# Busbar trunking length for rising mains, 100 A

**Who needs it and why**
- Electrical contractors feed each floor of a building from one rising main. They need straight trunking lengths that join end to end, with points where tap-off units plug in.
- We expect to sell 12,000 lengths a year.

**Electrical**
- Three phases, full neutral and protective earth: 100 A at 35 °C ambient, up to 690 V, 8 kV impulse.
- The feeder's breaker lets through 15.7 kA peak and 2.6 kA for 1 s.
- Resistance at 20 °C: phase at most 1.2 mΩ/m, earth at most 0.5 mΩ/m.
- IEC 61439-6, IP55, IK08, indoors.

**Size and handling**
- 2,000 ±1 mm from joint to joint.
- At most 175 mm wide and 90 mm deep over everything, with outlets shut or open.
- At most 8.5 kg.
- One fitter joins a length from the front, with 300 N of hand force at most.
- The earth connects first. A length turned back to front must not connect.
- The same joint must later serve 250 A lengths.

**Must fit**
- Existing wall brackets grip a 146 × 54 mm section and hold it 15 mm off the wall.
- Existing tap-off units, up to 5 kg each. Three outlets at 500 mm pitch, the lowest 870 mm above the lower joint's middle.
- From each outlet's middle, seen from the front: four tap-off jaws at 13.5 and 40.5 mm to either side, 3 mm up, each needing an opening 10 wide × 14 high. They grip contacts 5.2 mm thick, whose front edge lies 22.4 mm behind the trunking's face.
- The unit's 4 mm earth pin sits 27 mm left and 9.5 mm down, and leads the jaws.

**Safety**
- With no tap-off fitted, a 1 mm wire must not reach a live part, even at an outlet opened for use.

The designer's answer:

## Design decisions

**1. Three loads set the inside.**
- The tap-off fixes the poles at 27 mm pitch. At 15.7 kA, neighbouring bars push each other with 2×10⁻⁷ × 15,700² / 0.027 = 1.8 kN/m.
- If the bars reach about 90 °C, 0.9 m of aluminium grows 0.9 × 23×10⁻⁶ × 70 K ≈ 1.45 mm. I allow 1.6 mm at each end, with the bars held at mid-length.
- An 8 kV impulse asks for about 8 mm of air.

**2. The bars are aluminium, 8 × 4 mm.** 6101-T6 at 32 mm² gives 0.030 / 32 = 0.94 mΩ/m. Copper at the 1.2 mΩ/m limit needs 14.6 mm². Four such bars weigh 0.94 kg against 0.63 kg. At the same 4 mm thickness they would also see about 225 MPa in a short circuit between supports 120 mm apart. The aluminium sees 1,826 × 0.12² / 12 = 2.2 N m, or about 100 MPa. So no span exceeds 120 mm: eleven support combs, one anchor, three outlet insulators and two end insulators carry the bars and their end blades. Four of the combs are turned over to keep the bars in the other seven.

**3. The joint slides.** Bars bolted solid from length to length would lock in 70,000 × 23×10⁻⁶ × 70 × 32 = 3.6 kN a pole. A bar buckles between supports at about 2.0 kN. Instead, copper end blades enter sprung copper jaws.
- Blades are 25 × 4 mm, so the later 250 A runs at 2.5 A/mm². A jaw pair has 90 mm².
- Facing blade tips stand 10 mm apart, which leaves room for 3.2 mm of growth.
- Two steel clips per pole put about 80 N on each blade flank.
- Blade tips are bevelled 1.5 mm over 12 mm. Eight flanks × 80 N × 0.30 (slope plus greased friction) = 190 N to push home. Seals and earth springs bring it to about 230 N.
- Blades are lap-welded to the bar's flank over 14 mm, so the full aluminium section runs on to the weld.

**4. The upper length brings the joint with it.** A 180 mm steel sleeve, with the jaws inside, is bolted to each length's foot and lowered over the bare head below. Sheet tongues on the head lean in at their tips and catch 5 mm of offset. They stand 16 mm above the blade tips, so steel finds steel first. Open slots in the head come to rest on the sleeve's two lower M6 bolts and set the 2,000 mm. Those two bolts, both in front, are all that the fitter tightens. On a length turned round, the bolts meet two cheeks 36 mm short of home, before a blade reaches a jaw.

**5. The seal doesn't depend on the bolts.** A flat gasket between casing ends would need an axial clamp, while these bolts pull sideways. So each casing end wears a rubber collar with two raked fins in a 2.5 mm gap.

**6. The casing is two halves inside the brackets' section.** Insulators pushed into a one-piece tube from its ends couldn't pass the earth clips riveted inside. Screwed outward flanges would break the 146 × 54 mm that the brackets grip. So the front is a deep channel, hemmed over upright flanges of the back, and each hem stands in a 5 mm gutter. Adhesive in the hems seals them and shares the tap-offs' 150 N between both halves. The sheet is 0.6 mm: 420 mm developed × 0.6 × 1,864 mm is 3.7 kg, and 0.8 mm would add 1.2 kg and break the mass limit.

**7. Casing and copper share the earth.** The casing alone, 252 mm² of steel, gives about 0.56 mΩ/m and misses. A 12 × 1.2 mm copper strip beside it brings the pair to about 0.38 mΩ/m before joints. At the joint, two bronze leaves with four fingers press on the tongues at about 35 N each and make contact before the poles. The bolted sleeve is a second path.

**8. Each outlet has a cover and a shutter.** A cover alone leaves four 10 × 14 mm holes in front of live bars once it is open. So a sprung shutter closes them, and the tap-off's earth pin slides it 12 mm aside by a ramp. The ramp runs in a closed trough, so the pin's hole leads only to the earth clip. Silvered copper saddles, 0.6 mm thick, bring the 4 mm bar to the 5.2 mm that the jaws grip. The ribbed cover is there for IK08; it folds down and latches onto a foam gasket.

## Making, at 12,000 a year
- **Front casing:** punched and roll-formed. **Back casing:** punched, then formed in one long die that also raises 56 dimples to place the insulators.
- **Spigots, sleeve, clamp plates, contacts and clips:** stamped, with slits or notches where bends in two directions meet.
- **Insulators:** moulded in glass-filled PBT with drafted ribs. Shutters are PA6; face plates and covers are polycarbonate.
- **Bars:** extruded and sawn. Blades, saddles and stops are welded on ultrasonically in a jig.
- **Collars:** compression-moulded EPDM, parted between the fins.
- **Bolt spacers:** sintered.
- **Bought:** M6 × 16 bolts, washers, retainers, sealing rings, rivets, tapping screws and hinge pins.

## Assembly
1. Weld the spigots to the casing halves and paint, with joint faces masked. Rivet earth strip and clips into the back.
2. Drop in combs and outlet insulators; screw the anchor down.
3. Weld up the poles, thread on the end insulators and lay the set in.
4. Add the turned combs, shutter bases, shutters and springs.
5. Lay the front on and snap in the face plates with their covers. Then turn the length over and roll the hems shut.
6. Fit collars, head rivets and earth leaves.
7. Load the jaws into the joint insulator and push it on. Add sleeve, clamp plates and bolts; tighten the upper four.
8. Test insulation, earth and shutter return; label.

## Check against the brief

| Target | Verdict |
|---|---|
| 100 A at 35 °C | To be tested. 3.1 A/mm² is high; three phases lose about 70 W a length. Whether the bars stay near 90 °C has to be calculated first |
| 15.7 kA peak | To be tested; about 100 MPa in the bars |
| 2.6 kA, 1 s | To be tested; estimated at about 200 °C in the bar. That is the usual limit for bare aluminium; unless a closer sum finds room, the bar needs more section |
| 690 V, 8 kV | To be tested. Bars stand 23 mm apart, 19 mm at the laps; the live jaw springs of neighbouring poles stand 12 mm apart, with a wall between. Outer blades to clamp nuts, and contacts to earth clip, are under 8 mm in a straight line and rely on moulded walls between; air and creepage paths round these must be worked out before release |
| Phase 1.2 mΩ/m | 0.94 in the bar; joints to be tested |
| Earth 0.5 mΩ/m | About 0.4 with joints, estimated; to be tested |
| IEC 61439-6, IP55, IK08 | To be tested |
| 2,000 ±1 mm | 2,000 nominal; tolerance to be measured |
| 175 × 90 mm | Met: 155 wide; 75 deep shut, 80 with covers folded down. A cover needs 117 for a moment as it swings |
| 8.5 kg | About 7.6 kg, estimated; to be weighed |
| Push 300 N | About 230 N, estimated; to be tested |
| Front access, earth first, no reversed joint | Met: both bolts are in front; earth touches 13 mm before the poles; a reversed length stops 36 mm short, 10 mm before a blade meets a jaw |
| 250 A joint | Sized for it; to be tested |
| Brackets | Met: 146 × 54 mm; the back bolts stand 10.5 mm out, inside the 15 mm |
| Outlets and tap-off | Positions met: outlets at 870, 1,370 and 1,870 mm; 10 × 14 mm openings at 13.5 and 40.5 mm, 3 mm up; 5.2 mm contacts 22.4 mm back; earth hole 27 mm left, 9.5 mm down. The pin must lead the jaws by about 14 mm to open the shutter in time: to be asked of the buyer, and if it doesn't, the ramp must change; 5 kg units to be hung in test |
| 1 mm wire | To be tested; the shutter overlaps each opening by 1.5 mm |

**Weak spot:** the head below is bolted only in front. I estimate that about 17 N m, or 9 N at the top of a free-standing length, opens the lower seal. Each length must be in its brackets before the fitter lets go. This stays open: either a sum shows that the brackets keep the seal shut, or the sleeve's back needs a catch for the head below.

design.py (build123d, millimetres) builds the pieces and their assembly, and ends with product, the parts list, where each made piece names the folder of its shop programs. Its other words: bodies: what moves as one, the first standing still; joins: how the copies of a body hold; joints: a tree, each at 0 in the pose drawn; after: joints that move first; holds_by: the pair that keeps a setting, or hand, or load; stops: copies that meet at the end of a range; couples: gears, screws, belts and cables; followers: pushed along until they touch; springs: their two ends; order: each copy with the way it comes from, and how far; show: about six seconds of the product at work; stands: false if it is held, hung or bolted down; mounted: what a wall, door or bench holds; part_of: the larger machine; limbs: a latch, tab or flap that bends as part of its piece; carries: the load of its use; yearly: how many are made in a year; spec: the ratings, loads, sizes and flows of such a product; tools: tool points with their payload. Part 1 of 3:

FILE: design.py
"""Busbar trunking riser length: 100 A, 3L + N + PE, 2 m, three shuttered outlets, IP55."""
from math import atan, cos, degrees, radians, sin, tan

from build123d import *


# ---- Main sizes. z = 0 is the sleeve's lower edge; the bars lie in y = 0, L1 on the left, neutral on the right.
LENGTH = 2000  # from joint to joint
WIDTH, DEPTH = 146, 54
SLEEVE_H = 180
JOINT_Z = SLEEVE_H / 2
MID_Z = JOINT_Z + LENGTH / 2
END_BACK = 68  # from a joint's middle to the casing's end
CASING_L = LENGTH - 2 * END_BACK
FOOT_Z, HEAD_Z = MID_Z - CASING_L / 2, MID_Z + CASING_L / 2
POLES, POLE_PITCH = 4, 27
POLE_X = [(k - (POLES - 1) / 2) * POLE_PITCH for k in range(POLES)]
OUTLETS, OUTLET_PITCH, FIRST_OUTLET_Z = 3, 500, 960
OUTLET_Z = [FIRST_OUTLET_Z + k * OUTLET_PITCH for k in range(OUTLETS)]
SIDES = (-1, 1)
WALL, RIB = 2, 1.6  # glass-filled mouldings
DRAFT, RIB_DRAFT, SHUT_OFF = 1, 0.6, 3
PLAY, CLEAR = 0.2, 1  # round what is guided, and round what only passes
SMALL_R, ROOT_R = 1, 0.5  # in the corners of pockets, and at the roots of ribs
CELL_R, FLOOR_R = 1.5, 0.8  # the same in deep cells with full walls
TIGHT_R = 0.4  # at roots beside an edge or a slot
EMBOSS_ANGLE = 45  # flanks of dimples and ribs in sheet

# ---- Casing
CASING_T, CASING_R = 0.6, 2  # gauge and inside radius
FACE_Y = DEPTH / 2
INSIDE_X, INSIDE_Y = WIDTH / 2 - CASING_T, FACE_Y - CASING_T
GUTTER_X, GUTTER_H, GUTTER_ANGLE = 66, 5, 60  # each seam stands in a gutter of the back, where the inner seaming roll runs
GUTTER_Y = FACE_Y - CASING_T / 2 - GUTTER_H
HEM_R, HEM_L = 1.5 * CASING_T, 3.4  # the front half's edge, folded over the back half's flange
HEM_X, HEM_Y = WIDTH / 2 - HEM_R, FACE_Y - HEM_R
BACK_EDGE = [(HEM_X, HEM_Y), (HEM_X, GUTTER_Y), (GUTTER_X, GUTTER_Y), (GUTTER_X - GUTTER_H / tan(radians(GUTTER_ANGLE)), GUTTER_Y + GUTTER_H)]
SEAM_DISC_D, SEAM_DISC_T = 50, 4  # the inner seaming roll, whose rim reaches down to the hem's edge
SEAT_X, SEAT_L, SEAT_D, SEAT_H = 54, 8, 3, 2  # dimples above and below each insulator that the bars slide in
ANCHOR_X, ANCHOR_HOLE = 54, 3.4  # two screws hold the anchor
M3_WASHER_D, M3_WASHER_HOLE, M3_WASHER_T = 7, 3.2, 0.5  # nylon ones seal their heads; steel ones bridge the slots of the PE strip
WINDOW_W, WINDOW_H, WINDOW_R = 108, 29, 2
LABEL_W, LABEL_H, LABEL_T, LABEL_R, LABEL_Z = 100, 40, 0.2, 3, 1210  # along the right side

# ---- Spigots and tongues: the family's own joint face. Heights count from the casing's end.
SPIGOT_T, SPIGOT_R, SPIGOT_IN = 1.5, 1.5, 18
SPIGOT_OUT = 22
SPIGOT_X, SPIGOT_Y = INSIDE_X - SPIGOT_T / 2, INSIDE_Y - SPIGOT_T / 2
TONGUE_H, CHEEK_H, POST_W, FRONT_POST_W = 79, 42, 10, 9
TIP_H, TIP_ANGLE, TIP_SLIT = 14, 8, 4  # the tongues' corners are slit, so that sides and posts all lean in
TIP_X, TIP_Y = INSIDE_X - TIP_SLIT, INSIDE_Y - TIP_SLIT
KEY_X, KEY_H = 45, 46  # cheeks of the back wall: turned round, a length meets them with its bolts 36 short of home
RELIEF_X, RELIEF_Y = 61.5, 20.2  # notches that pass the gutters and stop on their ends
RUN_OUT = 20  # the notches go on so far past the casing's end, so that the seaming roll runs right off each hem
FOOT_TONGUE_H, FOOT_POST_X = 52, 58  # the foot's tongues lie on pads and skids, and end 5 above those of the length below
LAP, JOGGLE = 10, 2.5  # the halves of head and sleeve overlap at mid-side
LAP_FROM, LAP_TO = 3, 63
LAP_RIVET_OUT, LAP_HOLE = (14, 48), 3.6  # two rivets in each lap bond the head's halves; the inner holes have play
SLOT_LEAD, CORNER_R, NOTCH_R = 3, 1.5, 3
BOLT_X, BOLT_BACK = 52, 55  # from the joint's middle
BOLT_D, BOLT_HOLE = 6, 6.6  # M6 in holes and slots to ISO 273 medium
BOLT_OUT = END_BACK - BOLT_BACK
SLOT_IN, SLOT_OUT, SLOT_FLOOR = BOLT_X - BOLT_HOLE / 2, BOLT_X + BOLT_HOLE / 2, BOLT_OUT - BOLT_D / 2
HEAD_CUT = [(INSIDE_X - FRONT_POST_W, CHEEK_H), (SLOT_OUT + SLOT_LEAD, CHEEK_H), (SLOT_OUT, CHEEK_H - SLOT_LEAD), (SLOT_OUT, SLOT_FLOOR),
            (SLOT_IN, SLOT_FLOOR), (SLOT_IN, SPIGOT_OUT - SLOT_LEAD), (SLOT_IN - SLOT_LEAD, SPIGOT_OUT)]  # upper edge of the head's front, right half
LUG_X, LUG_W = 54, 8  # the end insulator's lugs

# ---- Seal collar
SEAL_GAP = 2.5  # from casing to sleeve; the fins seal in any gap from 1.9 to 3.2
COLLAR_H, COLLAR_T, COLLAR_LIP = 16, 1, 2
COLLAR_STRETCH = 0.3  # it is moulded so much smaller than the casing on each side, and drawn as moulded
FIN_H, FIN_T, FIN_RAKE, FIN_PITCH = 2.5, 0.8, 35, 10

# ---- Conductors
BAR_T, BAR_W, BAR_R = 4, 8, 0.5
STOP_L, STOP_W, STOP_T = 10, 7, 2  # welded to the bar's flank above and below the anchor
WELD_L, CRANK_ANGLE = 14, 30  # the blade's neck is cranked onto the bar's flank: a lap of 3.5 times its section, which takes no length
BLADE_W, BLADE_BACK = 25, 5  # the tip stops short of the joint's middle
BLADE_FLAT, BLADE_SHOULDER, BLADE_NECK = 70, 8, 26  # shoulder and neck
BLADE_L = BLADE_FLAT + BLADE_SHOULDER + BLADE_NECK
BEVEL_L, BEVEL_T = 12, 1.5  # four greased blades spread their jaws with 190 N
BAR_L = LENGTH - 2 * (BLADE_BACK + BLADE_L - WELD_L)
SADDLE_T, SADDLE_L = 0.6, 20  # outlet contact
PE_X, PE_W, PE_T = -POLE_PITCH, 12, 1.2  # along the back wall
PE_GROOVE_W, PE_GROOVE_DEPTH = PE_W + 2 * CLEAR, PE_T + CLEAR / 2
PE_RAMP, PE_R = 6, 4  # its step up onto each spigot
RIVET_D, RIVET_HOLE, RIVET_HEAD_D, RIVET_HEAD_H, RIVET_OUT = 3, 3.1, 5.2, 1.8, (7, 16)
PE_SLOT_L, PE_SLOT_W = 5.8, 3.4  # one round hole places the strip; every other rivet may stand 1.4 off along it
EARTH_T, EARTH_W, EARTH_R, EARTH_BASE, EARTH_Y = 1, 10, 2, 13, 6  # earth clip
EARTH_FLARE, EARTH_FLARE_L = 22, 3.5
EARTH_GAP, EARTH_FREE = 2, 1.5  # each leg is bent further than it sits on its ribs, and presses an earth pin of 4 with 37 N
EARTH_FOOT_L, EARTH_FOOT_W, EARTH_NECK, EARTH_RELIEF, EARTH_RIVETS = 34, 10, 4.4, 1.5, 24

# ---- Insulators in the casing
INSULATOR_W, INSULATOR_R = 2 * (INSIDE_X - PLAY), 3  # their ends lead the side force of a short circuit into the casing's walls
COMB_T, ANCHOR_T = 12, 32
SHOE_W, SHOE_H, SHOE_ANGLE = 7, 8, 70  # both ends of a support comb are longer, so that it can't tip
COMB_Z = (270, 494, 606, 830, 1326, 1594, 1826)  # open to the front; no span of a bar is over 120
KEEPER_Z = (382, 718, 1208, 1710)  # the same comb, turned over
SLOT_W, SLOT_Y = BAR_T + 0.3, (BAR_W + PLAY) / 2
MOUTH_W, TOOTH_Y = 12, 12
END_H, END_RIB, GUIDE_H, GUIDE_LEAD = 14, 1.2, 8, 0.8  # end insulator and its blade guides

# ---- Outlet: the family's own tap-off face. x and z count from the window's middle, levels outward from the casing's face.
COVER_W, FRAME_H, FRAME_R = 116, 37, 1.5
SKIN, RIM, SKIN_R = 1.5, 1, 0.4
GASKET_T, GASKET_ROOM, GASKET_W = 3, 2, 3  # closed-cell EPDM to ASTM D1056 2A0, which gives by a third under 15 kPa
KNUCKLE_R, KNUCKLE_W = GASKET_ROOM + SKIN, 6
FRAME_LEVEL = KNUCKLE_R + PLAY
LID_LEVEL = FRAME_LEVEL + GASKET_ROOM
HINGE_Z = -(FRAME_H / 2 + PLAY + KNUCKLE_R)
COVER_SWING = 180.2
TAB_X, TAB_W, TAB_H, TAB_ANGLE, TAB_R = -30, 26, 8, 60, 3
LID_RIB_T, LID_RIB_H, GUSSET_H, LID_EDGE_R = 1.2, 5.5, 1.8, 0.8
WELL_W, WELL_H, WELL_LEVEL = WINDOW_W - 2 * PLAY, WINDOW_H - 2 * PLAY, -5
PORT_W, PORT_H, PORT_Z, PORT_R = 10, 14, 3, 1  # for the tap-off's jaws
PIN_Z, PIN_HOLE = -9.5, 4.4  # for its earth pin
CLIP_RIVET_Z = [z + PIN_Z + s * EARTH_RIVETS / 2 for z in OUTLET_Z for s in SIDES]
LATCH_X, LATCH_Z, LATCH_W, LATCH_T, LATCH_BAY, LATCH_SLOT = POLE_PITCH, 7, 12, 1.3, 16, 3.8
LATCH_NECK, LATCH_BARB, LATCH_RETURN, LATCH_R = 0.9, 1.3, 60, 0.3  # the arm thins toward its barb, whose return face is steep because it leaves on an arc
LATCH_PRELOAD = 0.6  # takes up the hinge's play and draws the shut cover onto its gasket; drawn free, with the barb in the face plate's edge
BARB, BARB_LAND, BARB_LEAD = 0.8, 0.4, 2
HOOK_X, HOOK_W, HOOK_T, CATCH_LEVEL = 49, 5, 1.8, -14.5  # face plate's hooks
HOOK_Z = WELL_H / 2 - HOOK_T - PLAY
STROKE, SHUTTER_T, SHUTTER_LAP = 12, 2, 1.5
SHUTTER_TRAVEL = STROKE + CLEAR  # to its stop, so that the earth pin never wedges it
SHUTTER_X, SHUTTER_Z = POLE_X[-1] + PORT_W / 2 + SHUTTER_LAP, HOOK_Z - 2 * PLAY
SHUTTER_LEVEL = WELL_LEVEL - PLAY
SHUTTER_Y = SHUTTER_T / 2 - SHUTTER_LEVEL - FACE_Y
RAMP_H, RAMP_ROOT, RAMP_LAND = 14, 3.5, 0.6
TROUGH_L, TROUGH_W, TROUGH_T = 2 * SHUTTER_TRAVEL + RAMP_ROOT + CLEAR, 5, 1.2  # shuts the earth hole and the ramp off from the bars
TROUGH_X, TROUGH_LEVEL = PE_X + (PIN_HOLE + RAMP_ROOT) / 2, SHUTTER_LEVEL - RAMP_H - RAMP_LAND - 2 * PLAY
TANG_X, TANG_Z, TANG_L = -21, -17, 35
SPRING_D, SPRING_WIRE, SPRING_COILS, SPRING_FREE, SPRING_L = 4, 0.4, 22, 39, 30  # 2 N shut, 4.6 N open
RAIL_H, RAIL_W, RAIL_L = 1, 1.6, 88
RAIL_LEVEL = SHUTTER_LEVEL - SHUTTER_T - PLAY
TRAY_LEVEL = RAIL_LEVEL - RAIL_H
TRAY_H = 40.4  # inside
CELLS_W, CELLS_H, CRADLE_FLOOR_Y = 110, 36, 9  # outlet insulator
EARTH_CELL_W, EARTH_ROOM_W = 10, 15  # round the earth clip, before and behind the floor
SPLIT_Y = -SLOT_Y  # where the shutter base lies on it
STEP_H = 3
SEATED = [(z, COMB_T) for z in COMB_Z + KEEPER_Z] + [(z, CELLS_H + 2 * PLAY) for z in OUTLET_Z]  # an outlet floats a little, to find its window
SEATS = [(s * SEAT_X, z - FOOT_Z + end * ((height + PLAY + SEAT_D) / 2 + SEAT_H)) for z, height in SEATED for s in SIDES for end in SIDES]
HINGE_PIN_D, HINGE_PIN_L, KNURL_D, KNURL_L = 2, 10, 2.25, 4

# ---- Jointing block
SLEEVE_T, SLEEVE_LAP_Y = 0.8, -4.5
LAP_GROOVE = [(0, 0), (SLEEVE_T, 0), (SLEEVE_T, SLEEVE_T / 2), (0, SLEEVE_T / 2 + JOGGLE)]  # from the front half's edge
SLEEVE_R, SLEEVE_BACK_R = CASING_R + CASING_T + SEAL_GAP, HEM_R + SEAL_GAP
SLEEVE_X, SLEEVE_Y = WIDTH / 2 + SEAL_GAP + SLEEVE_T, FACE_Y + SEAL_GAP + SLEEVE_T  # outside
DIMPLE_D, DIMPLE_H = 15, SEAL_GAP + CASING_T  # bare seats in the sleeve's back, which are bolted to the foot
CROSS_RIB_W, CROSS_RIB_H = 4, 1.5  # in the sleeve's back
CROSS_RIBS = ((-BOLT_BACK, 104), (0, 104), (BOLT_BACK, 72))  # z, length
SKID_X, SKID_Z, SKID_L, SKID_W, SKID_H = 65, -9, 106, 3, DIMPLE_H - 2 * PLAY  # the tongues bear on skids behind them
PAD_X, PAD_W, PAD_L, PAD_R = 54, 21.6, 40, 4  # and on bare pads under the clamp plates, which reach from each front bolt to the sleeve's corner
PAD_BACK = BOLT_BACK + (DIMPLE_D - PAD_L) / 2
LEAF_T, LEAF_W, LEAF_SLIT, LEAF_R = 0.8, 44, 10, 4  # the joint's two earth leaves, each with two bowed fingers
LEAF_RIVET_Y, LEAF_RIVET_OUT, LEAF_HOLE, LEAF_EDGE = 12, 13, 3.6, 6  # one rivet in each half of the foot spigot
LEAF_CREST, LEAF_SPAN, LEAF_TOE_L, LEAF_TOE_H = 30, 50, 3, 0.6  # below the joint's middle: earth makes 13 before the poles
LEAF_PRESS = 1.1  # a tongue pushes each bow so far toward the sleeve: 35 N a finger
LEAF_FREE = 1  # the knee is bent a degree further than it sits, so that the toes lie on the sleeve, out of the tongue's way
PLATE_W, PLATE_H, PLATE_T, PLATE_R, PLATE_BACK = 139, 54, 1.2, 4, 45
SPACER_D, SPACER_BORE, SPACER_H = 14, 11, DIMPLE_H + PLAY  # carries the bolt's force down to the dimple's floor
PLATE_Y = SLEEVE_Y - DIMPLE_H + SPACER_H
EAR_H, EAR_Y = 26, -5
PEG_Y, PEG_D, PEG_H = -9, 3, 0.35  # half-sheared pegs that clip the ears to the sleeve
EMBOSS_H = 1
PLATE_BEADS = ((-18, -9, 44, 6, 0), (18, -11, 12, 3, 0), (-41, -20, 5, 3, 90))  # x, z, length, width, angle
PLATE_PIPS, PIP_D = ((-29, 6), (2, 1), (20, 5)), 4
BOLT_L, BOLT_PITCH, BOLT_AF, BOLT_HEAD_H = 16, 1, 10, 4  # ISO 4017
WASHER_D, WASHER_HOLE, WASHER_T = 14, 6.1, 1.4  # conical contact washer, NF E 25-511 series M, its rim over the spacer; drawn flat
BACK_WASHER_D, BACK_WASHER_HOLE, BACK_WASHER_T = 18, 6.4, 1.6  # ISO 7093; it covers the spacer of each back bolt
BOLT_SEAL_D, BOLT_SEAL_BORE, BOLT_SEAL_T = 8.5, 4.5, 4  # rubber ring in each spacer, tight in the thread's root: 3.7 thick on the bolt, squeezed to 2.9
RETAINER_D, RETAINER_T = 10, 0.4  # under the clamp plate
NUT_W, NUT_H, NUT_T, NUT_R, NUT_PLAY = 12, 15, 6, 2, 0.3
BLOCK_W, BLOCK_H, BLOCK_Y, JAW_CELL_L = 120, 69, 17.5, 64  # joint insulator
JAW_RIBS, JAW_RIB_W, LEAD_IN = 3, 12, 15
WEDGE_Y, WEDGE_NOSE, WEDGE_TIP = 10, 5, 1.6  # the spacer between two jaws reaches past the springs' waist and ends in a nose
LEG_END, LEG_LEAD = END_BACK - COLLAR_LIP - CLEAR, 1.6
POCKET_Y = INSIDE_Y - SPIGOT_T - CLEAR / 2
NUT_TRAVEL = SPIGOT_T + CLEAR
NUT_SEAT_Y = INSIDE_Y - NUT_TRAVEL - NUT_T
SCREW_X, SCREW_LUG_T, BOSS_D, BOSS_H = 64.2, 3, 7, 11
DOWEL_Z, DOWEL_D = -7, 2.5
SCREW_D, SCREW_L, SCREW_HEAD_D, SCREW_HEAD_H, SCREW_TIP = 2.9, 13, 5.5, 2.4, 2.3  # tapping screw
SCREW_PILOT, SCREW_HOLE, SCREW_LEAD = 2.6, 3.2, 60  # the pilot narrows from its mouth by its draft
JAW_T, JAW_R, JAW_L, JAW_SLIT = 1.8, 2, 62, 2
JAW_LIFT = 0.8  # the blades lift each jaw so far off its spacer, and take the springs' whole force
JAW_FLAT, JAW_CONTACT, JAW_SLOPE, JAW_FLARE = 16, 24, 9, 22  # from the joint's middle
CLIP_T, CLIP_W, CLIP_R, CLIP_Y, CLIP_Z = 0.8, 13, 3.2, 14.6, 8  # jaw spring
CLIP_SLOPE, CLIP_FLARE, CLIP_FLARE_L = 5, 25, 4.5
CLIP_BITE, CLIP_FREE = 0.2, 6  # each leg is bent 6 degrees further than it sits: 80 N on each flank of a blade


def slope(angle):
    return tan(radians(angle))


def crest(radius, before, after):
    """How far a rounded V stands back from its sharp corner."""
    return radius * (slope((before + after) / 2) * sin(radians(before)) - 1 + cos(radians(before)))


BLADE_PATH = [(0, BAR_T), (WELD_L + BAR_T / 2, BAR_T), (WELD_L + BAR_T / 2 + BAR_T / slope(CRANK_ANGLE), 0), (BLADE_L, 0)]
EARTH_ROOT = ((EARTH_BASE - EARTH_T) / 2, INSIDE_Y - PE_T - EARTH_T / 2)
EARTH_SLOPE = degrees(atan(((EARTH_BASE - EARTH_GAP) / 2 - EARTH_T) / (EARTH_ROOT[1] - EARTH_Y)))
EARTH_WAIST = (EARTH_GAP + EARTH_T) / 2 - crest(EARTH_R + EARTH_T / 2, EARTH_SLOPE, EARTH_FLARE)
EARTH_LEG = [(EARTH_WAIST + EARTH_FLARE_L * slope(EARTH_FLARE), EARTH_Y - EARTH_FLARE_L), (EARTH_WAIST, EARTH_Y), EARTH_ROOT]
LATCH_ROOT, LATCH_HEEL = PLAY / 2 - FRAME_LEVEL, -WELL_LEVEL - LATCH_PRELOAD / slope(LATCH_RETURN)
LATCH_PEAK = LATCH_HEEL + LATCH_BARB / slope(LATCH_RETURN)
LEAF_IN, LEAF_OUT, LEAF_RIVET_Z = INSIDE_X + LEAF_T / 2, SLEEVE_X - SLEEVE_T - LEAF_T / 2, END_BACK - LEAF_RIVET_OUT
LEAF_KNEE = END_BACK - SPIGOT_OUT - CLEAR
LEAF_FORK = LEAF_KNEE - LEAF_SLIT / 2
LEAF_PATH = [(LEAF_IN, LEAF_RIVET_Z + LEAF_EDGE), (LEAF_IN, LEAF_KNEE), (LEAF_OUT, LEAF_SPAN / 2 - LEAF_CREST), (LEAF_IN - LEAF_PRESS, -LEAF_CREST),
             (LEAF_OUT, -LEAF_SPAN / 2 - LEAF_CREST), (LEAF_OUT - LEAF_TOE_H, -LEAF_SPAN / 2 - LEAF_CREST - LEAF_TOE_L)]
JAW_CORNER_X = (BAR_T + JAW_T) / 2 - crest(JAW_R + JAW_T / 2, JAW_SLOPE, JAW_FLARE)
JAW_FLAT_X = JAW_CORNER_X + (JAW_CONTACT - JAW_FLAT) * slope(JAW_SLOPE)
JAW_END = [(JAW_FLAT_X, JAW_FLAT), (JAW_CORNER_X, JAW_CONTACT), (JAW_CORNER_X + (JAW_L / 2 - JAW_CONTACT) * slope(JAW_FLARE), JAW_L / 2)]
CLIP_WAIST = JAW_FLAT_X + (JAW_T + CLIP_T) / 2 - CLIP_BITE - crest(CLIP_R + CLIP_T / 2, CLIP_SLOPE, CLIP_FLARE)
CLIP_LEG = [(CLIP_WAIST + CLIP_FLARE_L * slope(CLIP_FLARE), -CLIP_FLARE_L), (CLIP_WAIST, 0), (CLIP_WAIST + CLIP_Y * slope(CLIP_SLOPE), CLIP_Y)]


def front(level=0):
    """An upright plane, so far toward the front."""
    return Plane.XZ.offset(level)


def both_sides(points):
    """The right half of an outline, followed by its left half."""
    return [*points, *[(-x, y) for x, y in reversed(points)]]


def sheet_along(path, thickness, plane=Plane.XY):
    """The section of a sheet whose middle follows the path."""
    with BuildSketch(plane) as section:
        for side in (Side.LEFT, Side.RIGHT):
            with BuildLine():
                add(path.edges())
                offset(amount=thickness / 2, side=side)
            make_face()
    return section.sketch


def bent(points, thickness, radius, plane=Plane.XY):
    """The section of a sheet that is bent at each point, with that inside radius."""
    with BuildLine() as path:
        FilletPolyline(*points, radius=radius + thickness / 2)
    return sheet_along(path.line, thickness, plane)


def rounded(points, radius, plane):
    """A punch's outline with all its corners rounded."""
    with BuildSketch(plane) as punch:
        with BuildLine():
            FilletPolyline(*points, radius=radius, close=True)
        make_face()
    return punch.sketch


def recess(width, depth):
    """A shallow notch with sloping sides, in an edge that runs along x and looks up."""
    with BuildSketch() as notch:
        Polygon(*both_sides([(width / 2, -depth), (width / 2 + depth, 0)]), align=None)
    return notch.sketch


def corners(sketch):
    """The vertices at which two straight edges meet."""
    on_arcs = sketch.edges().filter_by(GeomType.CIRCLE).vertices()
    return [vertex for vertex in sketch.vertices() if vertex not in on_arcs]


def roots(part, floor):
    """The inside edges along which walls and ribs rise from that plane."""
    heights = [(face, floor.to_local_coords(face.center()).Z) for face in part.faces()]
    walls = {edge for face, z in heights if z > 0.01 for edge in face.edges()}
    return [edge for face, z in heights if abs(z) < 0.01 and face.normal_at().dot(floor.z_dir) > 0.99 for edge in face.edges() if edge in walls]


ALONG_X, ALONG_Y, ALONG_Z = (1, 0, 0), (0, 1, 0), (0, 0, 1)
FROM_BELOW, FROM_ABOVE = (Align.CENTER, Align.MIN), (Align.CENTER, Align.MAX)
FROM_LEFT, FROM_RIGHT = (Align.MIN, Align.CENTER), (Align.MAX, Align.CENTER)
STANDING = (Align.CENTER, Align.CENTER, Align.MIN)


# ======== Casing

def windows():
    with BuildSketch(front()) as openings:
        with Locations(*[(0, z - FOOT_Z) for z in OUTLET_Z]):
            RectangleRounded(WINDOW_W, WINDOW_H, WINDOW_R)
    return openings.sketch


def make_front_casing():
    """Deep channel with three windows; its edges are hemmed over the back half's flanges and pinched between two rolls."""
    x = HEM_X + CASING_T
    with BuildLine() as path:
        FilletPolyline(*both_sides([(x, HEM_Y), (x, CASING_T / 2 - FACE_Y)]), radius=CASING_R + CASING_T / 2)
        for s in SIDES:  # hems
            ThreePointArc((s * x, HEM_Y), (s * HEM_X, HEM_Y + CASING_T), (s * (HEM_X - CASING_T), HEM_Y))
            Line((s * (HEM_X - CASING_T), HEM_Y), (s * (HEM_X - CASING_T), HEM_Y - HEM_L))
    with BuildPart() as casing:
        extrude(sheet_along(path.line, CASING_T), CASING_L, ALONG_Z)
        extrude(windows(), DEPTH, mode=Mode.SUBTRACT)
    return casing.part


def dimpled_panel(edge, start, end):
    # The back's wall between two heights; the insulators drop in between its dimples
    with BuildPart() as panel:
        extrude(bent(both_sides(edge), CASING_T, CASING_T, Plane.XY.offset(start)), end - start, ALONG_Z)
        for level, mode in ((INSIDE_Y, Mode.ADD), (FACE_Y, Mode.SUBTRACT)):
            with BuildSketch(front(-level)):
                with Locations(*SEATS):
                    SlotOverall(SEAT_L + 2 * SEAT_H, SEAT_D + 2 * SEAT_H)
            extrude(amount=SEAT_H, taper=EMBOSS_ANGLE, mode=mode)
    return panel.part


def make_back_casing():
    # Panel with a gutter and an upright flange along each edge
    with BuildPart() as casing:
        add(dimpled_panel(BACK_EDGE, 0, CASING_L))
        with BuildSketch(front()):  # for the earth clips' rivets and the anchor's screws
            with Locations(*[(PE_X, z - FOOT_Z) for z in CLIP_RIVET_Z]):
                Circle(RIVET_HOLE / 2)
            with Locations(*[(s * ANCHOR_X, MID_Z - FOOT_Z) for s in SIDES]):
                Circle(ANCHOR_HOLE / 2)
        extrude(amount=-DEPTH, mode=Mode.SUBTRACT)
    return casing.part


def gutter_room(wall=0):
    """The two corners that an insulator leaves free for the gutters, with its wall round them if one is given."""
    back = (CASING_T + PLAY) / 2 + wall
    x, y = GUTTER_X - PLAY - back * slope(GUTTER_ANGLE / 2), GUTTER_Y - back
    with BuildSketch() as room:
        Polygon((x, y), (WIDTH, y), (WIDTH, FACE_Y), (x - (FACE_Y - y) / slope(GUTTER_ANGLE), FACE_Y), align=None)
        mirror(about=Plane.YZ)
    return room.sketch


def spigot_holes(rivets=False, bolts=False):
    """Slots for the end insulator's lugs, and holes for the earth rivets and joint bolts."""
    with BuildSketch(front()) as holes:
        with Locations(*[(s * LUG_X, COLLAR_LIP - END_H + WALL / 2) for s in SIDES]):
            Rectangle(LUG_W + 2 * PLAY, WALL + 2 * PLAY)
        if rivets:
            with Locations(*[(PE_X, z) for z in RIVET_OUT]):
                Circle(RIVET_HOLE / 2)
        if bolts:
            with Locations(*[(s * BOLT_X, BOLT_OUT) for s in SIDES]):
                Circle(BOLT_HOLE / 2)
    return holes.sketch


def corner_notches(face, x, y, floor, mouth):
    """Take both bends out of a spigot between two heights, from x on its wall to y on its sides. face: -1 in front, 1 behind."""
    with BuildPart() as notches:
        wall = [(x, floor), (WIDTH, floor), (WIDTH, mouth), (x, mouth)]
        extrude(rounded(wall, SMALL_R, front(-face * (y + SMALL_R))), face * DEPTH, ALONG_Y)
        side = [(face * y, floor), (face * DEPTH, floor), (face * DEPTH, mouth), (face * y, mouth)]
        extrude(rounded(side, SMALL_R, Plane.YZ.offset(x + SMALL_R)), DEPTH, ALONG_X)
        mirror(about=Plane.YZ)
    return notches.part


def gutter_reliefs():
    # A back spigot's corners are open for the gutters, and beyond them for the seaming roll
    with BuildPart() as reliefs:
        add(corner_notches(1, RELIEF_X, RELIEF_Y, 0, -2 * SPIGOT_IN))
        add(corner_notches(1, GUTTER_X, RELIEF_Y, RUN_OUT, -2 * SPIGOT_IN))
    return reliefs.part


def tongue_tips(face, edge, post):
    """The tips of both sides, from that edge on, and of both posts; they lean in to find the sleeve. face: -1 in front, 1 behind."""
    lean = [(0, LAP_TO + SMALL_R), (0, TONGUE_H - TIP_H), (TIP_H * slope(TIP_ANGLE), TONGUE_H)]
    with BuildPart() as tips:
        extrude(bent([(SPIGOT_X - back, z) for back, z in lean], SPIGOT_T, SPIGOT_R, front(-edge)), face * TIP_Y - edge, ALONG_Y)
        extrude(bent([(face * (SPIGOT_Y - back), z) for back, z in lean], SPIGOT_T, SPIGOT_R, Plane.YZ.offset(post)), TIP_X - post, ALONG_X)
        fillet([e for e in tips.edges() if e.center().Z > TONGUE_H - SPIGOT_T and abs(e.length - SPIGOT_T) < 0.01], CORNER_R)
        mirror(about=Plane.YZ)
    return tips.part


def lap_holes(diameter):
    with BuildSketch(Plane.YZ) as holes:
        with Locations(*[(0, z) for z in LAP_RIVET_OUT]):
            Circle(diameter / 2)
    return holes.sketch


def make_head_spigot_front():
    """Bare steel wall with two open slots for the next length's bolts, and the front part of both tongues."""
    seam = -LAP / 2 - SPIGOT_T / 2
    edge, top = seam - JOGGLE - SPIGOT_T, TONGUE_H + LAP
    with BuildPart() as spigot:
        side = [(SPIGOT_X - SPIGOT_T, LAP / 2), (SPIGOT_X - SPIGOT_T, seam), (SPIGOT_X, seam - JOGGLE), (SPIGOT_X, -SPIGOT_Y)]
        extrude(bent(both_sides(side), SPIGOT_T, SPIGOT_R, Plane.XY.offset(-SPIGOT_IN)), SPIGOT_IN + LAP_TO + SMALL_R, ALONG_Z)
        extrude(rounded(both_sides([(HEAD_CUT[0][0], top), *HEAD_CUT]), NOTCH_R, front()), -DEPTH, ALONG_Y, mode=Mode.SUBTRACT)
        for near, far in ((LAP_TO, top), (LAP_FROM, -top)):  # the joggled lap is a tab between collar and tip
            extrude(rounded([(edge, near), (LAP, near), (LAP, far), (edge, far)], SPIGOT_T / 2, Plane.YZ), WIDTH, both=True, mode=Mode.SUBTRACT)
        extrude(spigot_holes(), DEPTH, both=True, mode=Mode.SUBTRACT)
        extrude(lap_holes(LAP_HOLE), WIDTH, both=True, mode=Mode.SUBTRACT)
        add(corner_notches(-1, TIP_X, TIP_Y, LAP_TO, top), mode=Mode.SUBTRACT)
        add(tongue_tips(-1, edge, HEAD_CUT[0][0]))
    return spigot.part


def make_head_spigot_back():
    """Back wall of the head, whose two cheeks bar a length that is turned round, and the back part of both tongues."""
    top, post = TONGUE_H + LAP, INSIDE_X - POST_W
    with BuildPart() as spigot:
        side = [(SPIGOT_X, -LAP / 2), (SPIGOT_X, SPIGOT_Y)]
        extrude(bent(both_sides(side), SPIGOT_T, SPIGOT_R, Plane.XY.offset(-SPIGOT_IN)), SPIGOT_IN + LAP_TO + SMALL_R, ALONG_Z)
        cut = [(post, top), (post, KEY_H), (KEY_X, KEY_H), (KEY_X, SPIGOT_OUT)]
        extrude(rounded(both_sides(cut), NOTCH_R, front()), DEPTH, ALONG_Y, mode=Mode.SUBTRACT)
        extrude(spigot_holes(rivets=True), DEPTH, both=True, mode=Mode.SUBTRACT)
        extrude(lap_holes(RIVET_HOLE), WIDTH, both=True, mode=Mode.SUBTRACT)
        add(gutter_reliefs(), mode=Mode.SUBTRACT)
        add(corner_notches(1, TIP_X, TIP_Y, LAP_TO, top), mode=Mode.SUBTRACT)
        add(tongue_tips(1, -LAP / 2, post))
    return spigot.part


def make_foot_spigot():
    # Two like halves, each bolted to its wall of the sleeve; their tongues set the sleeve in line with the casing
    with BuildPart() as spigot:
        extrude(bent(both_sides([(SPIGOT_X, PLAY), (SPIGOT_X, SPIGOT_Y)]), SPIGOT_T, SPIGOT_R, Plane.XY.offset(-SPIGOT_IN)), SPIGOT_IN + FOOT_TONGUE_H, ALONG_Z)
        fillet(spigot.edges().filter_by(Axis.X).group_by(Axis.Y)[0], CORNER_R)
        cut = [(FOOT_POST_X, FOOT_TONGUE_H + LAP), (FOOT_POST_X, SPIGOT_OUT)]
        extrude(rounded(both_sides(cut), NOTCH_R, front()), DEPTH, ALONG_Y, mode=Mode.SUBTRACT)
        fillet(spigot.edges().filter_by(Axis.Y).group_by(Axis.Z)[-1].filter_by(lambda e: abs(e.center().X) < FOOT_POST_X + CLEAR), CORNER_R)
        extrude(spigot_holes(rivets=True, bolts=True), DEPTH, both=True, mode=Mode.SUBTRACT)
        add(gutter_reliefs(), mode=Mode.SUBTRACT)
        with BuildSketch(Plane.YZ):  # for the earth leaves' rivets
            with Locations((LEAF_RIVET_Y, LEAF_RIVET_OUT)):
                Circle(RIVET_HOLE / 2)
        extrude(amount=WIDTH, both=True, mode=Mode.SUBTRACT)
        mirror(about=Plane.XY, mode=Mode.REPLACE)
    return spigot.part


def casing_outline(over):
    """So much outside the casing, whose corners are bends in front and hems behind."""
    with BuildSketch() as outline:
        Rectangle(WIDTH + 2 * over, DEPTH + 2 * over)
        fillet(outline.vertices().group_by(Axis.Y)[0], CASING_R + CASING_T + over)
        fillet(outline.vertices().group_by(Axis.Y)[-1], HEM_R + over)
    return outline.sketch


def make_seal_collar():
    """Rubber band stretched over the casing's end. Its two raked fins fold into the sleeve, and water from outside presses them on."""
    skin, reach, floor = COLLAR_T - COLLAR_STRETCH, FIN_H - FIN_T / 2, GUTTER_Y + CASING_T / 2
    foot, hem = GUTTER_X + CASING_T / 2 * slope(GUTTER_ANGLE / 2), HEM_X - HEM_R
    with BuildSketch() as plugs:  # fill both gutters, bedded in the collar's adhesive sealant
        Polygon((foot, floor), (hem, floor), (hem, FACE_Y), (foot - GUTTER_H / slope(GUTTER_ANGLE), FACE_Y), align=None)
        mirror(about=Plane.YZ)
    with BuildPart() as collar:
        with BuildSketch(Plane.XY.offset(COLLAR_LIP - COLLAR_H)) as band:
            add(casing_outline(skin))
        extrude(amount=COLLAR_H)
        chamfer(collar.edges().group_by(Axis.Z)[-1], COLLAR_T / 2)
        for z in (0, -FIN_PITCH):
            with BuildSketch(front()):
                with Locations((WIDTH / 2 + skin + reach / 2, z - reach / slope(FIN_RAKE) / 2)):
                    SlotCenterToCenter(reach / sin(radians(FIN_RAKE)), FIN_T, FIN_RAKE - 90)
            sweep(path=band.sketch.wire())
        with BuildSketch() as bore:
            add(casing_outline(-COLLAR_STRETCH))
            add(plugs.sketch, mode=Mode.SUBTRACT)
            fillet(corners(bore), CASING_T)
        extrude(amount=-COLLAR_H, mode=Mode.SUBTRACT)
        with BuildSketch():
            RectangleRounded(2 * INSIDE_X, 2 * INSIDE_Y, SPIGOT_R + SPIGOT_T)
            offset(amount=-COLLAR_STRETCH)
        extrude(amount=COLLAR_LIP, mode=Mode.SUBTRACT)
    return collar.part


def make_rating_label():
    with BuildPart() as label:
        with BuildSketch():
            RectangleRounded(LABEL_W, LABEL_H, LABEL_R)
        extrude(amount=LABEL_T)
    return label.part


# ======== Conductors

def make_bar():
    with BuildPart() as bar:
        with BuildSketch():
            RectangleRounded(BAR_T, BAR_W, BAR_R)
        extrude(amount=BAR_L / 2, both=True)
    return bar.part


def make_anchor_stop():
    # Aluminium pad that holds the bar against the anchor and takes none of its section
    with BuildPart() as stop:
        with BuildSketch():
            RectangleRounded(STOP_L, STOP_W, SMALL_R)
        extrude(amount=STOP_T)
    return stop.part


def make_end_blade():
    """Silvered copper, lap-welded by its cranked neck to the bar's flank. It lies flat, its tip toward +y."""
    with BuildPart() as blade:
        extrude(bent(BLADE_PATH, BAR_T, BAR_T, Plane.YZ), BLADE_W, both=True)
        with BuildSketch() as outline:
            Polygon(*both_sides([(BAR_W / 2, 0), (BAR_W / 2, BLADE_NECK), (BLADE_W / 2, BLADE_NECK + BLADE_SHOULDER), (BLADE_W / 2, BLADE_L)]), align=None)
            fillet(outline.vertices().filter_by(lambda v: v.Y > 0), BAR_T / 2)
        extrude(amount=2 * BAR_T, both=True, mode=Mode.INTERSECT)
        with BuildSketch(Plane.YZ):  # bevels that spread the jaws
            Polygon((BLADE_L - BEVEL_L, BAR_T / 2), (BLADE_L, BAR_T / 2 - BEVEL_T), (BLADE_L, BAR_T / 2), align=None)
            mirror(about=Plane.XZ)
        extrude(amount=BLADE_W, both=True, mode=Mode.SUBTRACT)
    return blade.part


def make_outlet_contact():
    # Silvered copper saddle on the bar's front edge
    x = (BAR_T + SADDLE_T) / 2
    with BuildPart() as saddle:
        extrude(bent(both_sides([(x, BAR_W / 2 - BAR_R), (x, -(BAR_W + SADDLE_T) / 2)]), SADDLE_T, BAR_R), SADDLE_L / 2, both=True)
    return saddle.part


def make_pe_strip():
    # Flat copper wire that comes tinned on the coil; it runs from spigot to spigot along the back wall
    y, ramp_top, end = INSIDE_Y - PE_T / 2, CASING_L / 2 - SPIGOT_IN - SPIGOT_T, CASING_L / 2 + SPIGOT_OUT
    upper = [(y, ramp_top - PE_RAMP), (y - SPIGOT_T, ramp_top), (y - SPIGOT_T, end)]
    with BuildPart() as strip:
        extrude(bent([*[(v, -z) for v, z in reversed(upper)], *upper], PE_T, PE_R, Plane.YZ), PE_W / 2, both=True)
        with BuildSketch(front()):
            with Locations(*[(0, s * (CASING_L / 2 + z)) for s in SIDES for z in RIVET_OUT], *[(0, z - MID_Z) for z in CLIP_RIVET_Z[1:]]):
                SlotOverall(PE_SLOT_L, PE_SLOT_W, 90)
            with Locations((0, CLIP_RIVET_Z[0] - MID_Z)):
                Circle(RIVET_HOLE / 2)
        extrude(amount=-DEPTH, mode=Mode.SUBTRACT)
    return strip.part


def make_earth_clip():
    # Lyre that grips the tap-off's earth pin; its two feet are riveted through PE strip and casing
    with BuildPart() as clip:
        extrude(bent(both_sides(EARTH_LEG), EARTH_T, EARTH_R), EARTH_W / 2, both=True)
        fillet([e for e in clip.edges() if e.center().Y < EARTH_Y - EARTH_R and abs(e.length - EARTH_T) < 0.01], SMALL_R)
        with BuildSketch(front(PE_T - INSIDE_Y)) as feet:
            RectangleRounded(EARTH_FOOT_W, EARTH_FOOT_L, EARTH_R)
            Rectangle(EARTH_FOOT_W, EARTH_W, mode=Mode.SUBTRACT)
            with GridLocations(EARTH_NECK + EARTH_FOOT_W, EARTH_W + EARTH_RELIEF, 2, 2):  # bend reliefs
                RectangleRounded(EARTH_FOOT_W, EARTH_RELIEF, ROOT_R, mode=Mode.SUBTRACT)
            Rectangle(EARTH_NECK + 2 * ROOT_R, EARTH_W)
            fillet(corners(feet), ROOT_R)
            with GridLocations(0, EARTH_RIVETS, 1, 2):
                Circle(RIVET_HOLE / 2, mode=Mode.SUBTRACT)
        extrude(amount=EARTH_T)
    return clip.part


# ======== Insulators in the casing

def comb(height, rib):
    # Ribbed web with a slot for each bar; its ends stand on the gutters and against the casing's sides
    slot = [(MOUTH_W / 2, -DEPTH), (MOUTH_W / 2, -TOOTH_Y), (SLOT_W / 2, -BAR_W / 2 - WALL), (SLOT_W / 2, SLOT_Y)]
    with BuildSketch() as outline:
        RectangleRounded(INSULATOR_W, 2 * INSIDE_Y, INSULATOR_R)
        with GridLocations(POLE_PITCH, 0, POLES, 1):
            Polygon(*both_sides(slot), align=None, mode=Mode.SUBTRACT)
        with Locations(*[(s * PE_X, -TOOTH_Y) for s in SIDES]):  # short teeth and grooves clear the PE strip either way round
            Rectangle(POLE_PITCH, DEPTH, align=FROM_ABOVE, mode=Mode.SUBTRACT)
        with Locations(*[(s * PE_X, INSIDE_Y) for s in SIDES]):
            add(recess(PE_GROOVE_W, PE_GROOVE_DEPTH), mode=Mode.SUBTRACT)
    with BuildPart() as part:
        with BuildSketch() as rim:
            add(outline.sketch)
            for turn in (0, 180):
                add(gutter_room(), rotation=turn, mode=Mode.SUBTRACT)
            fillet(corners(rim), ROOT_R)
        extrude(amount=height / 2, taper=RIB_DRAFT)
        with BuildSketch(Plane.XY.offset(WALL / 2)) as pockets:
            add(outline.sketch)
            offset(amount=-rib, kind=Kind.INTERSECTION)
            for turn in (0, 180):
                add(gutter_room(rib), rotation=turn, mode=Mode.SUBTRACT)
            with Locations((0, SLOT_Y)):  # a spine behind the bars, and a buttress from each slot to the back
                Rectangle(INSULATOR_W, WALL, align=FROM_BELOW, mode=Mode.SUBTRACT)
                with GridLocations(POLE_PITCH, 0, POLES, 1):
                    Rectangle(rib, DEPTH, align=FROM_BELOW, mode=Mode.SUBTRACT)
            fillet(corners(pockets), SMALL_R)
        extrude(amount=height / 2, taper=-RIB_DRAFT, mode=Mode.SUBTRACT)
        fillet(roots(part, Plane.XY.offset(WALL / 2)), ROOT_R)
        mirror(about=Plane.XY)
    return part.part


def make_support_comb():
    # The bars slide through its narrow middle; a long shoe is left at each end
    shoe, top = INSULATOR_W / 2 - SHOE_W, COMB_T / 2 + SHOE_H
    with BuildPart() as support:
        add(comb(2 * top, RIB))
        with BuildSketch(front()) as waist:
            Polygon(*both_sides([(shoe - SHOE_H / slope(SHOE_ANGLE), COMB_T / 2), (shoe, top)]), align=None)
            fillet(waist.vertices().group_by(Axis.Y)[0], INSULATOR_R)
            mirror(about=Plane.XZ)
        extrude(amount=DEPTH, both=True, mode=Mode.SUBTRACT)
    return support.part


def make_anchor_comb():
    # It stands between the bars' stops, and two screws lead their weight and the push of a joint into the casing
    with BuildPart() as anchor:
        with BuildSketch(front(RIB / 2 - INSIDE_Y)):
            with GridLocations(2 * ANCHOR_X, 0, 2, 1):
                Circle((BOSS_D - CLEAR) / 2)
        extrude(amount=SCREW_L + RIB / 2)
        fillet(anchor.edges().group_by(Axis.Y)[0], CELL_R)
        add(comb(ANCHOR_T, WALL))
        for hole, depth, taper in ((SCREW_PILOT, SCREW_L, RIB_DRAFT), (SCREW_HOLE, CLEAR, SCREW_LEAD / 2)):  # pilot holes and their lead-ins
            with BuildSketch(front(-INSIDE_Y)):
                with GridLocations(2 * ANCHOR_X, 0, 2, 1):
                    Circle(hole / 2)
            extrude(amount=depth, taper=taper, mode=Mode.SUBTRACT)
    return anchor.part


def make_end_insulator():
    # Cup that closes the spigot and sets the blades' pitch; z runs outward from its rim
    x, y, floor = INSIDE_X - SPIGOT_T - PLAY, INSIDE_Y - SPIGOT_T, Plane.XY.offset(END_H - WALL)
    with BuildSketch() as outline:
        RectangleRounded(2 * x, 2 * y, INSULATOR_R + ROOT_R)
        with Locations(*[Location((0, s * y), 90 - s * 90) for s in SIDES]):  # the back one clears the PE strip
            add(recess(2 * abs(PE_X) + PE_GROOVE_W, PE_GROOVE_DEPTH), mode=Mode.SUBTRACT)
    with BuildPart() as cup:
        with BuildSketch() as rim:
            add(outline.sketch)
            add(gutter_room(), mode=Mode.SUBTRACT)
            fillet(corners(rim), ROOT_R)
        extrude(amount=END_H, taper=DRAFT)
        with BuildSketch() as cells:
            add(outline.sketch)
            offset(amount=-WALL, kind=Kind.INTERSECTION)
            add(gutter_room(WALL), mode=Mode.SUBTRACT)
            with GridLocations(POLE_PITCH, 0, POLES - 1, 1):  # barriers between the poles
                Rectangle(END_RIB, DEPTH, mode=Mode.SUBTRACT)
            fillet(corners(cells), CELL_R)
        extrude(amount=END_H - WALL, taper=DRAFT, mode=Mode.SUBTRACT)
        with BuildSketch(floor):
            with GridLocations(POLE_PITCH, 0, POLES, 1):
                RectangleRounded(SLOT_W + 2 * WALL, BLADE_W + 2 * (PLAY + WALL), WALL)
        extrude(amount=WALL - GUIDE_H, taper=DRAFT)
        fillet(roots(cup, -floor), FLOOR_R)
        with BuildSketch(Plane.XY.offset(END_H)):
            with GridLocations(POLE_PITCH, 0, POLES, 1):
                RectangleRounded(SLOT_W, BLADE_W + 2 * PLAY, ROOT_R)
        extrude(amount=-GUIDE_H, taper=-DRAFT, mode=Mode.SUBTRACT)
        chamfer(cup.edges(Select.LAST).group_by(Axis.Z)[0], GUIDE_LEAD)
        with BuildSketch():
            with GridLocations(2 * LUG_X, 2 * y, 2, 2):
                RectangleRounded(LUG_W, 2 * SPIGOT_T - PLAY, ROOT_R)
        extrude(amount=WALL)
        fillet(cup.edges(Select.NEW).filter_by(lambda e: e.center().Z > PLAY), PLAY)
    return cup.part


# ======== Outlet

def outlet_cells(earth_width):
    """A cell for each pole, and the earth's between the first two."""
    with BuildSketch() as cells:
        Rectangle(CELLS_W - 2 * WALL, CELLS_H - 2 * WALL)
        with Locations((0, 0), (POLE_PITCH, 0), *[(PE_X + s * (earth_width + WALL) / 2, 0) for s in SIDES]):
            Rectangle(WALL, CELLS_H, mode=Mode.SUBTRACT)
    return cells.sketch

def make_outlet_insulator():
    # Cradle with a walled cell for each contact and a shaft for the earth clip; origin on the bars' plane
    floor, underside, inside = front(-CRADLE_FLOOR_Y), front(-CRADLE_FLOOR_Y - WALL), CELLS_H / 2 - WALL
    to_split, to_base = CRADLE_FLOOR_Y - SPLIT_Y, CRADLE_FLOOR_Y + FACE_Y + TRAY_LEVEL - WALL - PLAY
    shaft_h, barrier_t = 2 * (inside + PIN_Z), WALL - 2 * to_split * slope(RIB_DRAFT)
    barriers = [0, POLE_PITCH, *[PE_X + s * (EARTH_CELL_W + WALL) / 2 for s in SIDES]]
    with BuildPart() as cradle:
        with BuildSketch(floor) as outline:
            Rectangle(INSULATOR_W, CELLS_H)
            with GridLocations(CELLS_W + WIDTH, 0, 2, 1):
                Rectangle(WIDTH, 2 * inside, mode=Mode.SUBTRACT)
            fillet(outline.vertices(), ROOT_R)
        extrude(amount=to_split + STEP_H, taper=RIB_DRAFT)
        extrude(outline.sketch, CRADLE_FLOOR_Y - INSIDE_Y, taper=RIB_DRAFT)
        with BuildSketch(underside) as cells:
            add(outlet_cells(EARTH_ROOM_W))
            fillet(cells.vertices(), SMALL_R)
        extrude(amount=-INSIDE_Y, taper=-RIB_DRAFT, mode=Mode.SUBTRACT)
        with BuildSketch(floor) as cells:
            add(outlet_cells(EARTH_CELL_W))
            with Locations((PE_X, PIN_Z)):
                Rectangle(EARTH_CELL_W, shaft_h + 2 * WALL, mode=Mode.SUBTRACT)
            fillet(cells.vertices(), SMALL_R)
        extrude(amount=to_base, taper=-RIB_DRAFT, mode=Mode.SUBTRACT)
        fillet(roots(cradle, floor) + roots(cradle, -underside), ROOT_R)
        with BuildSketch(floor) as shaft:  # its two ribs centre the clip and hold it open
            with Locations((PE_X, PIN_Z)):
                Rectangle(EARTH_CELL_W, shaft_h)
                Rectangle(EARTH_GAP + PLAY / 2, shaft_h, mode=Mode.SUBTRACT)
                Rectangle(EARTH_CELL_W, PIN_HOLE + PLAY)
            fillet(shaft.vertices(), ROOT_R)
        extrude(amount=to_base, taper=-RIB_DRAFT, mode=Mode.SUBTRACT)
        extrude(shaft.sketch, -WALL - ROOT_R, mode=Mode.SUBTRACT)
        with BuildSketch() as seats:  # for the shutter base's skirt and the bars; groove for the PE strip and the clip's foot
            with Locations((0, SPLIT_Y)):
                Rectangle(CELLS_W, DEPTH, align=FROM_ABOVE)
            with Locations(*[(x, SLOT_Y) for x in POLE_X]):
                Polygon(*both_sides([(SLOT_W / 2 + 2 * BAR_W * slope(DRAFT), -2 * BAR_W), (SLOT_W / 2, 0)]), align=None)
            with Locations((PE_X, INSIDE_Y - PE_GROOVE_DEPTH - EARTH_T)):
                Rectangle(PE_GROOVE_W, DEPTH, align=FROM_BELOW)
            fillet(seats.vertices().filter_by(lambda v: abs(v.X) < CELLS_W / 2 - WALL), ROOT_R)
            add(gutter_room())
        extrude(amount=CELLS_H, both=True, mode=Mode.SUBTRACT)
        with BuildSketch(front(-SPLIT_Y)):  # barriers between the tap-off's jaws
            with Locations(*[(x, 0) for x in barriers]):
                RectangleRounded(barrier_t, 2 * (inside - PLAY), ROOT_R)
        extrude(amount=to_base - to_split, taper=RIB_DRAFT)
        with BuildSketch(front(FACE_Y + TROUGH_LEVEL - TROUGH_T - PLAY)):  # those beside the earth close round the shutter base's trough
            with Locations((PE_X, PIN_Z + (TROUGH_W + CLEAR) / 2 + TROUGH_T)):
                Rectangle(POLE_PITCH, CELLS_H, align=FROM_ABOVE)
        extrude(amount=to_base, taper=-RIB_DRAFT, mode=Mode.SUBTRACT)
    return cradle.part


def ports(level, over=0):
    """The four openings for the tap-off's jaws."""
    with BuildSketch(front(level)) as openings:
        with Locations(*[(x, PORT_Z) for x in POLE_X]):
            RectangleRounded(PORT_W + 2 * over, PORT_H + 2 * over, PORT_R)
    return openings.sketch


def make_shutter_base():
    # Tray for the shutter; its skirt holds the bars in the outlet insulator
    # The ramp runs in a closed trough, whose only way out leads into the earth clip's shaft
    back, tray_w, way_z = TRAY_LEVEL - WALL, 2 * (SHUTTER_X + SHUTTER_TRAVEL), SHUTTER_Z + PLAY
    seat_x, catch_z = TANG_X + SPRING_L, HOOK_Z - PLAY
    with BuildPart() as base:
        with BuildSketch(front(back)):
            RectangleRounded(tray_w + 2 * WALL, TRAY_H + 2 * WALL, WALL + CELL_R)
        extrude(amount=-CASING_T - back, taper=DRAFT)
        with BuildSketch(front(TRAY_LEVEL)):
            RectangleRounded(tray_w, TRAY_H, CELL_R)
        extrude(amount=-TRAY_LEVEL, taper=-DRAFT, mode=Mode.SUBTRACT)
        with BuildSketch(front(back)):
            RectangleRounded(CELLS_W, CELLS_H, CELL_R)
        extrude(amount=-(FACE_Y + back + SPLIT_Y), taper=RIB_DRAFT)
        with BuildSketch(front(back)):
            RectangleRounded(CELLS_W - 2 * WALL, CELLS_H - 2 * WALL, SMALL_R)
        extrude(amount=-FACE_Y, taper=-RIB_DRAFT, mode=Mode.SUBTRACT)
        with BuildSketch(front(back)):  # trough
            with Locations((TROUGH_X, PIN_Z)):
                RectangleRounded(TROUGH_L + 2 * TROUGH_T, TROUGH_W + 2 * TROUGH_T, SMALL_R + TROUGH_T)
        extrude(amount=TROUGH_LEVEL - TROUGH_T - back, taper=RIB_DRAFT)
        with BuildSketch(front(TRAY_LEVEL)) as ribs:  # two guides and the shut stop
            with GridLocations(0, 2 * way_z + RIB - RAIL_W, 1, 2):
                Rectangle(RAIL_L, RIB + RAIL_W)
            with Locations((-SHUTTER_X, 0)):
                Rectangle(RIB, PORT_H, align=FROM_RIGHT)
            fillet(ribs.vertices(), ROOT_R + PLAY)
        extrude(amount=RAIL_H + SHUTTER_T)
        fillet(roots(base, front(TRAY_LEVEL)) + roots(base, -front(back)), FLOOR_R)
        with BuildSketch(Plane.YZ):  # the shutter's way
            with Locations((-RAIL_LEVEL, 0)):
                RectangleRounded(2 * SHUTTER_T, 2 * way_z, PLAY, align=FROM_RIGHT)
        extrude(amount=SHUTTER_X - CLEAR / 2, both=True, mode=Mode.SUBTRACT)
        with BuildSketch(front(RAIL_LEVEL)):  # way for its heel
            with Locations((TANG_X + SHUTTER_TRAVEL + WALL, -way_z)):
                Rectangle(RAIL_L / 2, 2 * (RIB + CLEAR), align=FROM_RIGHT)
        extrude(amount=SHUTTER_T, mode=Mode.SUBTRACT)
        with BuildSketch(front(TRAY_LEVEL)):  # the spring's seat: a fork that the casing closes, so that the tang can't lift out
            with Locations((seat_x + WALL / 2, -WINDOW_H / 2)):
                RectangleRounded(WALL, (TRAY_H + WALL - WINDOW_H) / 2, TIGHT_R, align=FROM_ABOVE)
        extrude(amount=-TRAY_LEVEL - CASING_T - PLAY, taper=RIB_DRAFT)
        with BuildSketch(front(RAIL_LEVEL)):
            with Locations((seat_x, TANG_Z)):
                Rectangle(2 * SPRING_D, SHUTTER_T + 2 * PLAY)
        extrude(amount=-RAIL_LEVEL, taper=-RIB_DRAFT, mode=Mode.SUBTRACT)
        with BuildSketch(front(back)):  # catches for the face plate's hooks, each beside its hole
            with GridLocations(2 * HOOK_X, 2 * catch_z - RIB, 2, 2):
                RectangleRounded(HOOK_W + ROOT_R, RIB, ROOT_R)
        extrude(amount=CATCH_LEVEL - back, taper=RIB_DRAFT)
        fillet(base.edges(Select.LAST).group_by(Axis.Y)[0], TIGHT_R)
        with BuildSketch(front(back - TIGHT_R)):
            with GridLocations(2 * HOOK_X, 2 * catch_z + HOOK_T + CLEAR, 2, 2):
                RectangleRounded(HOOK_W + CLEAR, HOOK_T + CLEAR, ROOT_R)
        extrude(amount=TIGHT_R + WALL + RAIL_H, mode=Mode.SUBTRACT)
        with BuildSketch(front(RAIL_LEVEL)):  # way for the ramp
            with Locations((TROUGH_X, PIN_Z)):
                RectangleRounded(TROUGH_L, TROUGH_W, SMALL_R)
        extrude(amount=TROUGH_LEVEL - RAIL_LEVEL, taper=RIB_DRAFT, mode=Mode.SUBTRACT)
        with BuildSketch(front(TROUGH_LEVEL)):  # and for the earth pin
            with Locations((PE_X, PIN_Z)):
                Circle((PIN_HOLE + PLAY) / 2)
        extrude(amount=-TROUGH_T, mode=Mode.SUBTRACT)
        extrude(ports(back, PLAY), WALL + RAIL_H, mode=Mode.SUBTRACT)
    return base.part


def make_shutter():
    # The tap-off's earth pin presses the ramp and slides it to the right
    ramp_x, back = PE_X + PIN_HOLE / 2, SHUTTER_LEVEL - SHUTTER_T
    ramp_end, ramp_level = ramp_x - STROKE - PLAY, SHUTTER_LEVEL - RAMP_H
    with BuildPart() as shutter:
        with BuildSketch(front(back)):
            RectangleRounded(2 * SHUTTER_X, 2 * SHUTTER_Z, SMALL_R)
            with Locations((TANG_X, PLAY - TRAY_H / 2)):
                RectangleRounded(TANG_X + RAIL_L / 2, TRAY_H / 2, SMALL_R, align=(Align.MAX, Align.MIN))
            with Locations((TANG_X + (TANG_L - SHUTTER_T) / 2, TANG_Z)):
                SlotOverall(TANG_L + SHUTTER_T, SHUTTER_T)
            with Locations((0, PORT_Z)):
                with GridLocations(POLE_PITCH, 0, POLES - 1, 1):
                    RectangleRounded(POLE_PITCH - PORT_W - 2 * SHUTTER_LAP, PORT_H + 2 * PLAY, PORT_R, mode=Mode.SUBTRACT)
            with Locations((ramp_x, PIN_Z)):
                RectangleRounded(STROKE + PIN_HOLE + PLAY, PIN_HOLE + PLAY, SMALL_R, align=FROM_RIGHT, mode=Mode.SUBTRACT)
        extrude(amount=SHUTTER_T)
        with BuildSketch(front(SHUTTER_LEVEL)):
            with Locations((ramp_end, PIN_Z)):
                Rectangle(ramp_x + RAMP_ROOT - ramp_end, SHUTTER_T + PLAY, align=FROM_LEFT)
        fin = extrude(amount=-RAMP_H - RAMP_LAND, taper=RIB_DRAFT, mode=Mode.PRIVATE)
        ramp = Plane((ramp_x, -SHUTTER_LEVEL, 0), z_dir=(SHUTTER_LEVEL - ramp_level, ramp_x - ramp_end, 0))
        split(fin, ramp, mode=Mode.ADD)
    return shutter.part


def make_shutter_spring():
    with BuildPart() as spring:
        with BuildSketch():
            Circle(SPRING_D / 2)
            Circle(SPRING_D / 2 - SPRING_WIRE, mode=Mode.SUBTRACT)
        extrude(amount=SPRING_L)
    return spring.part
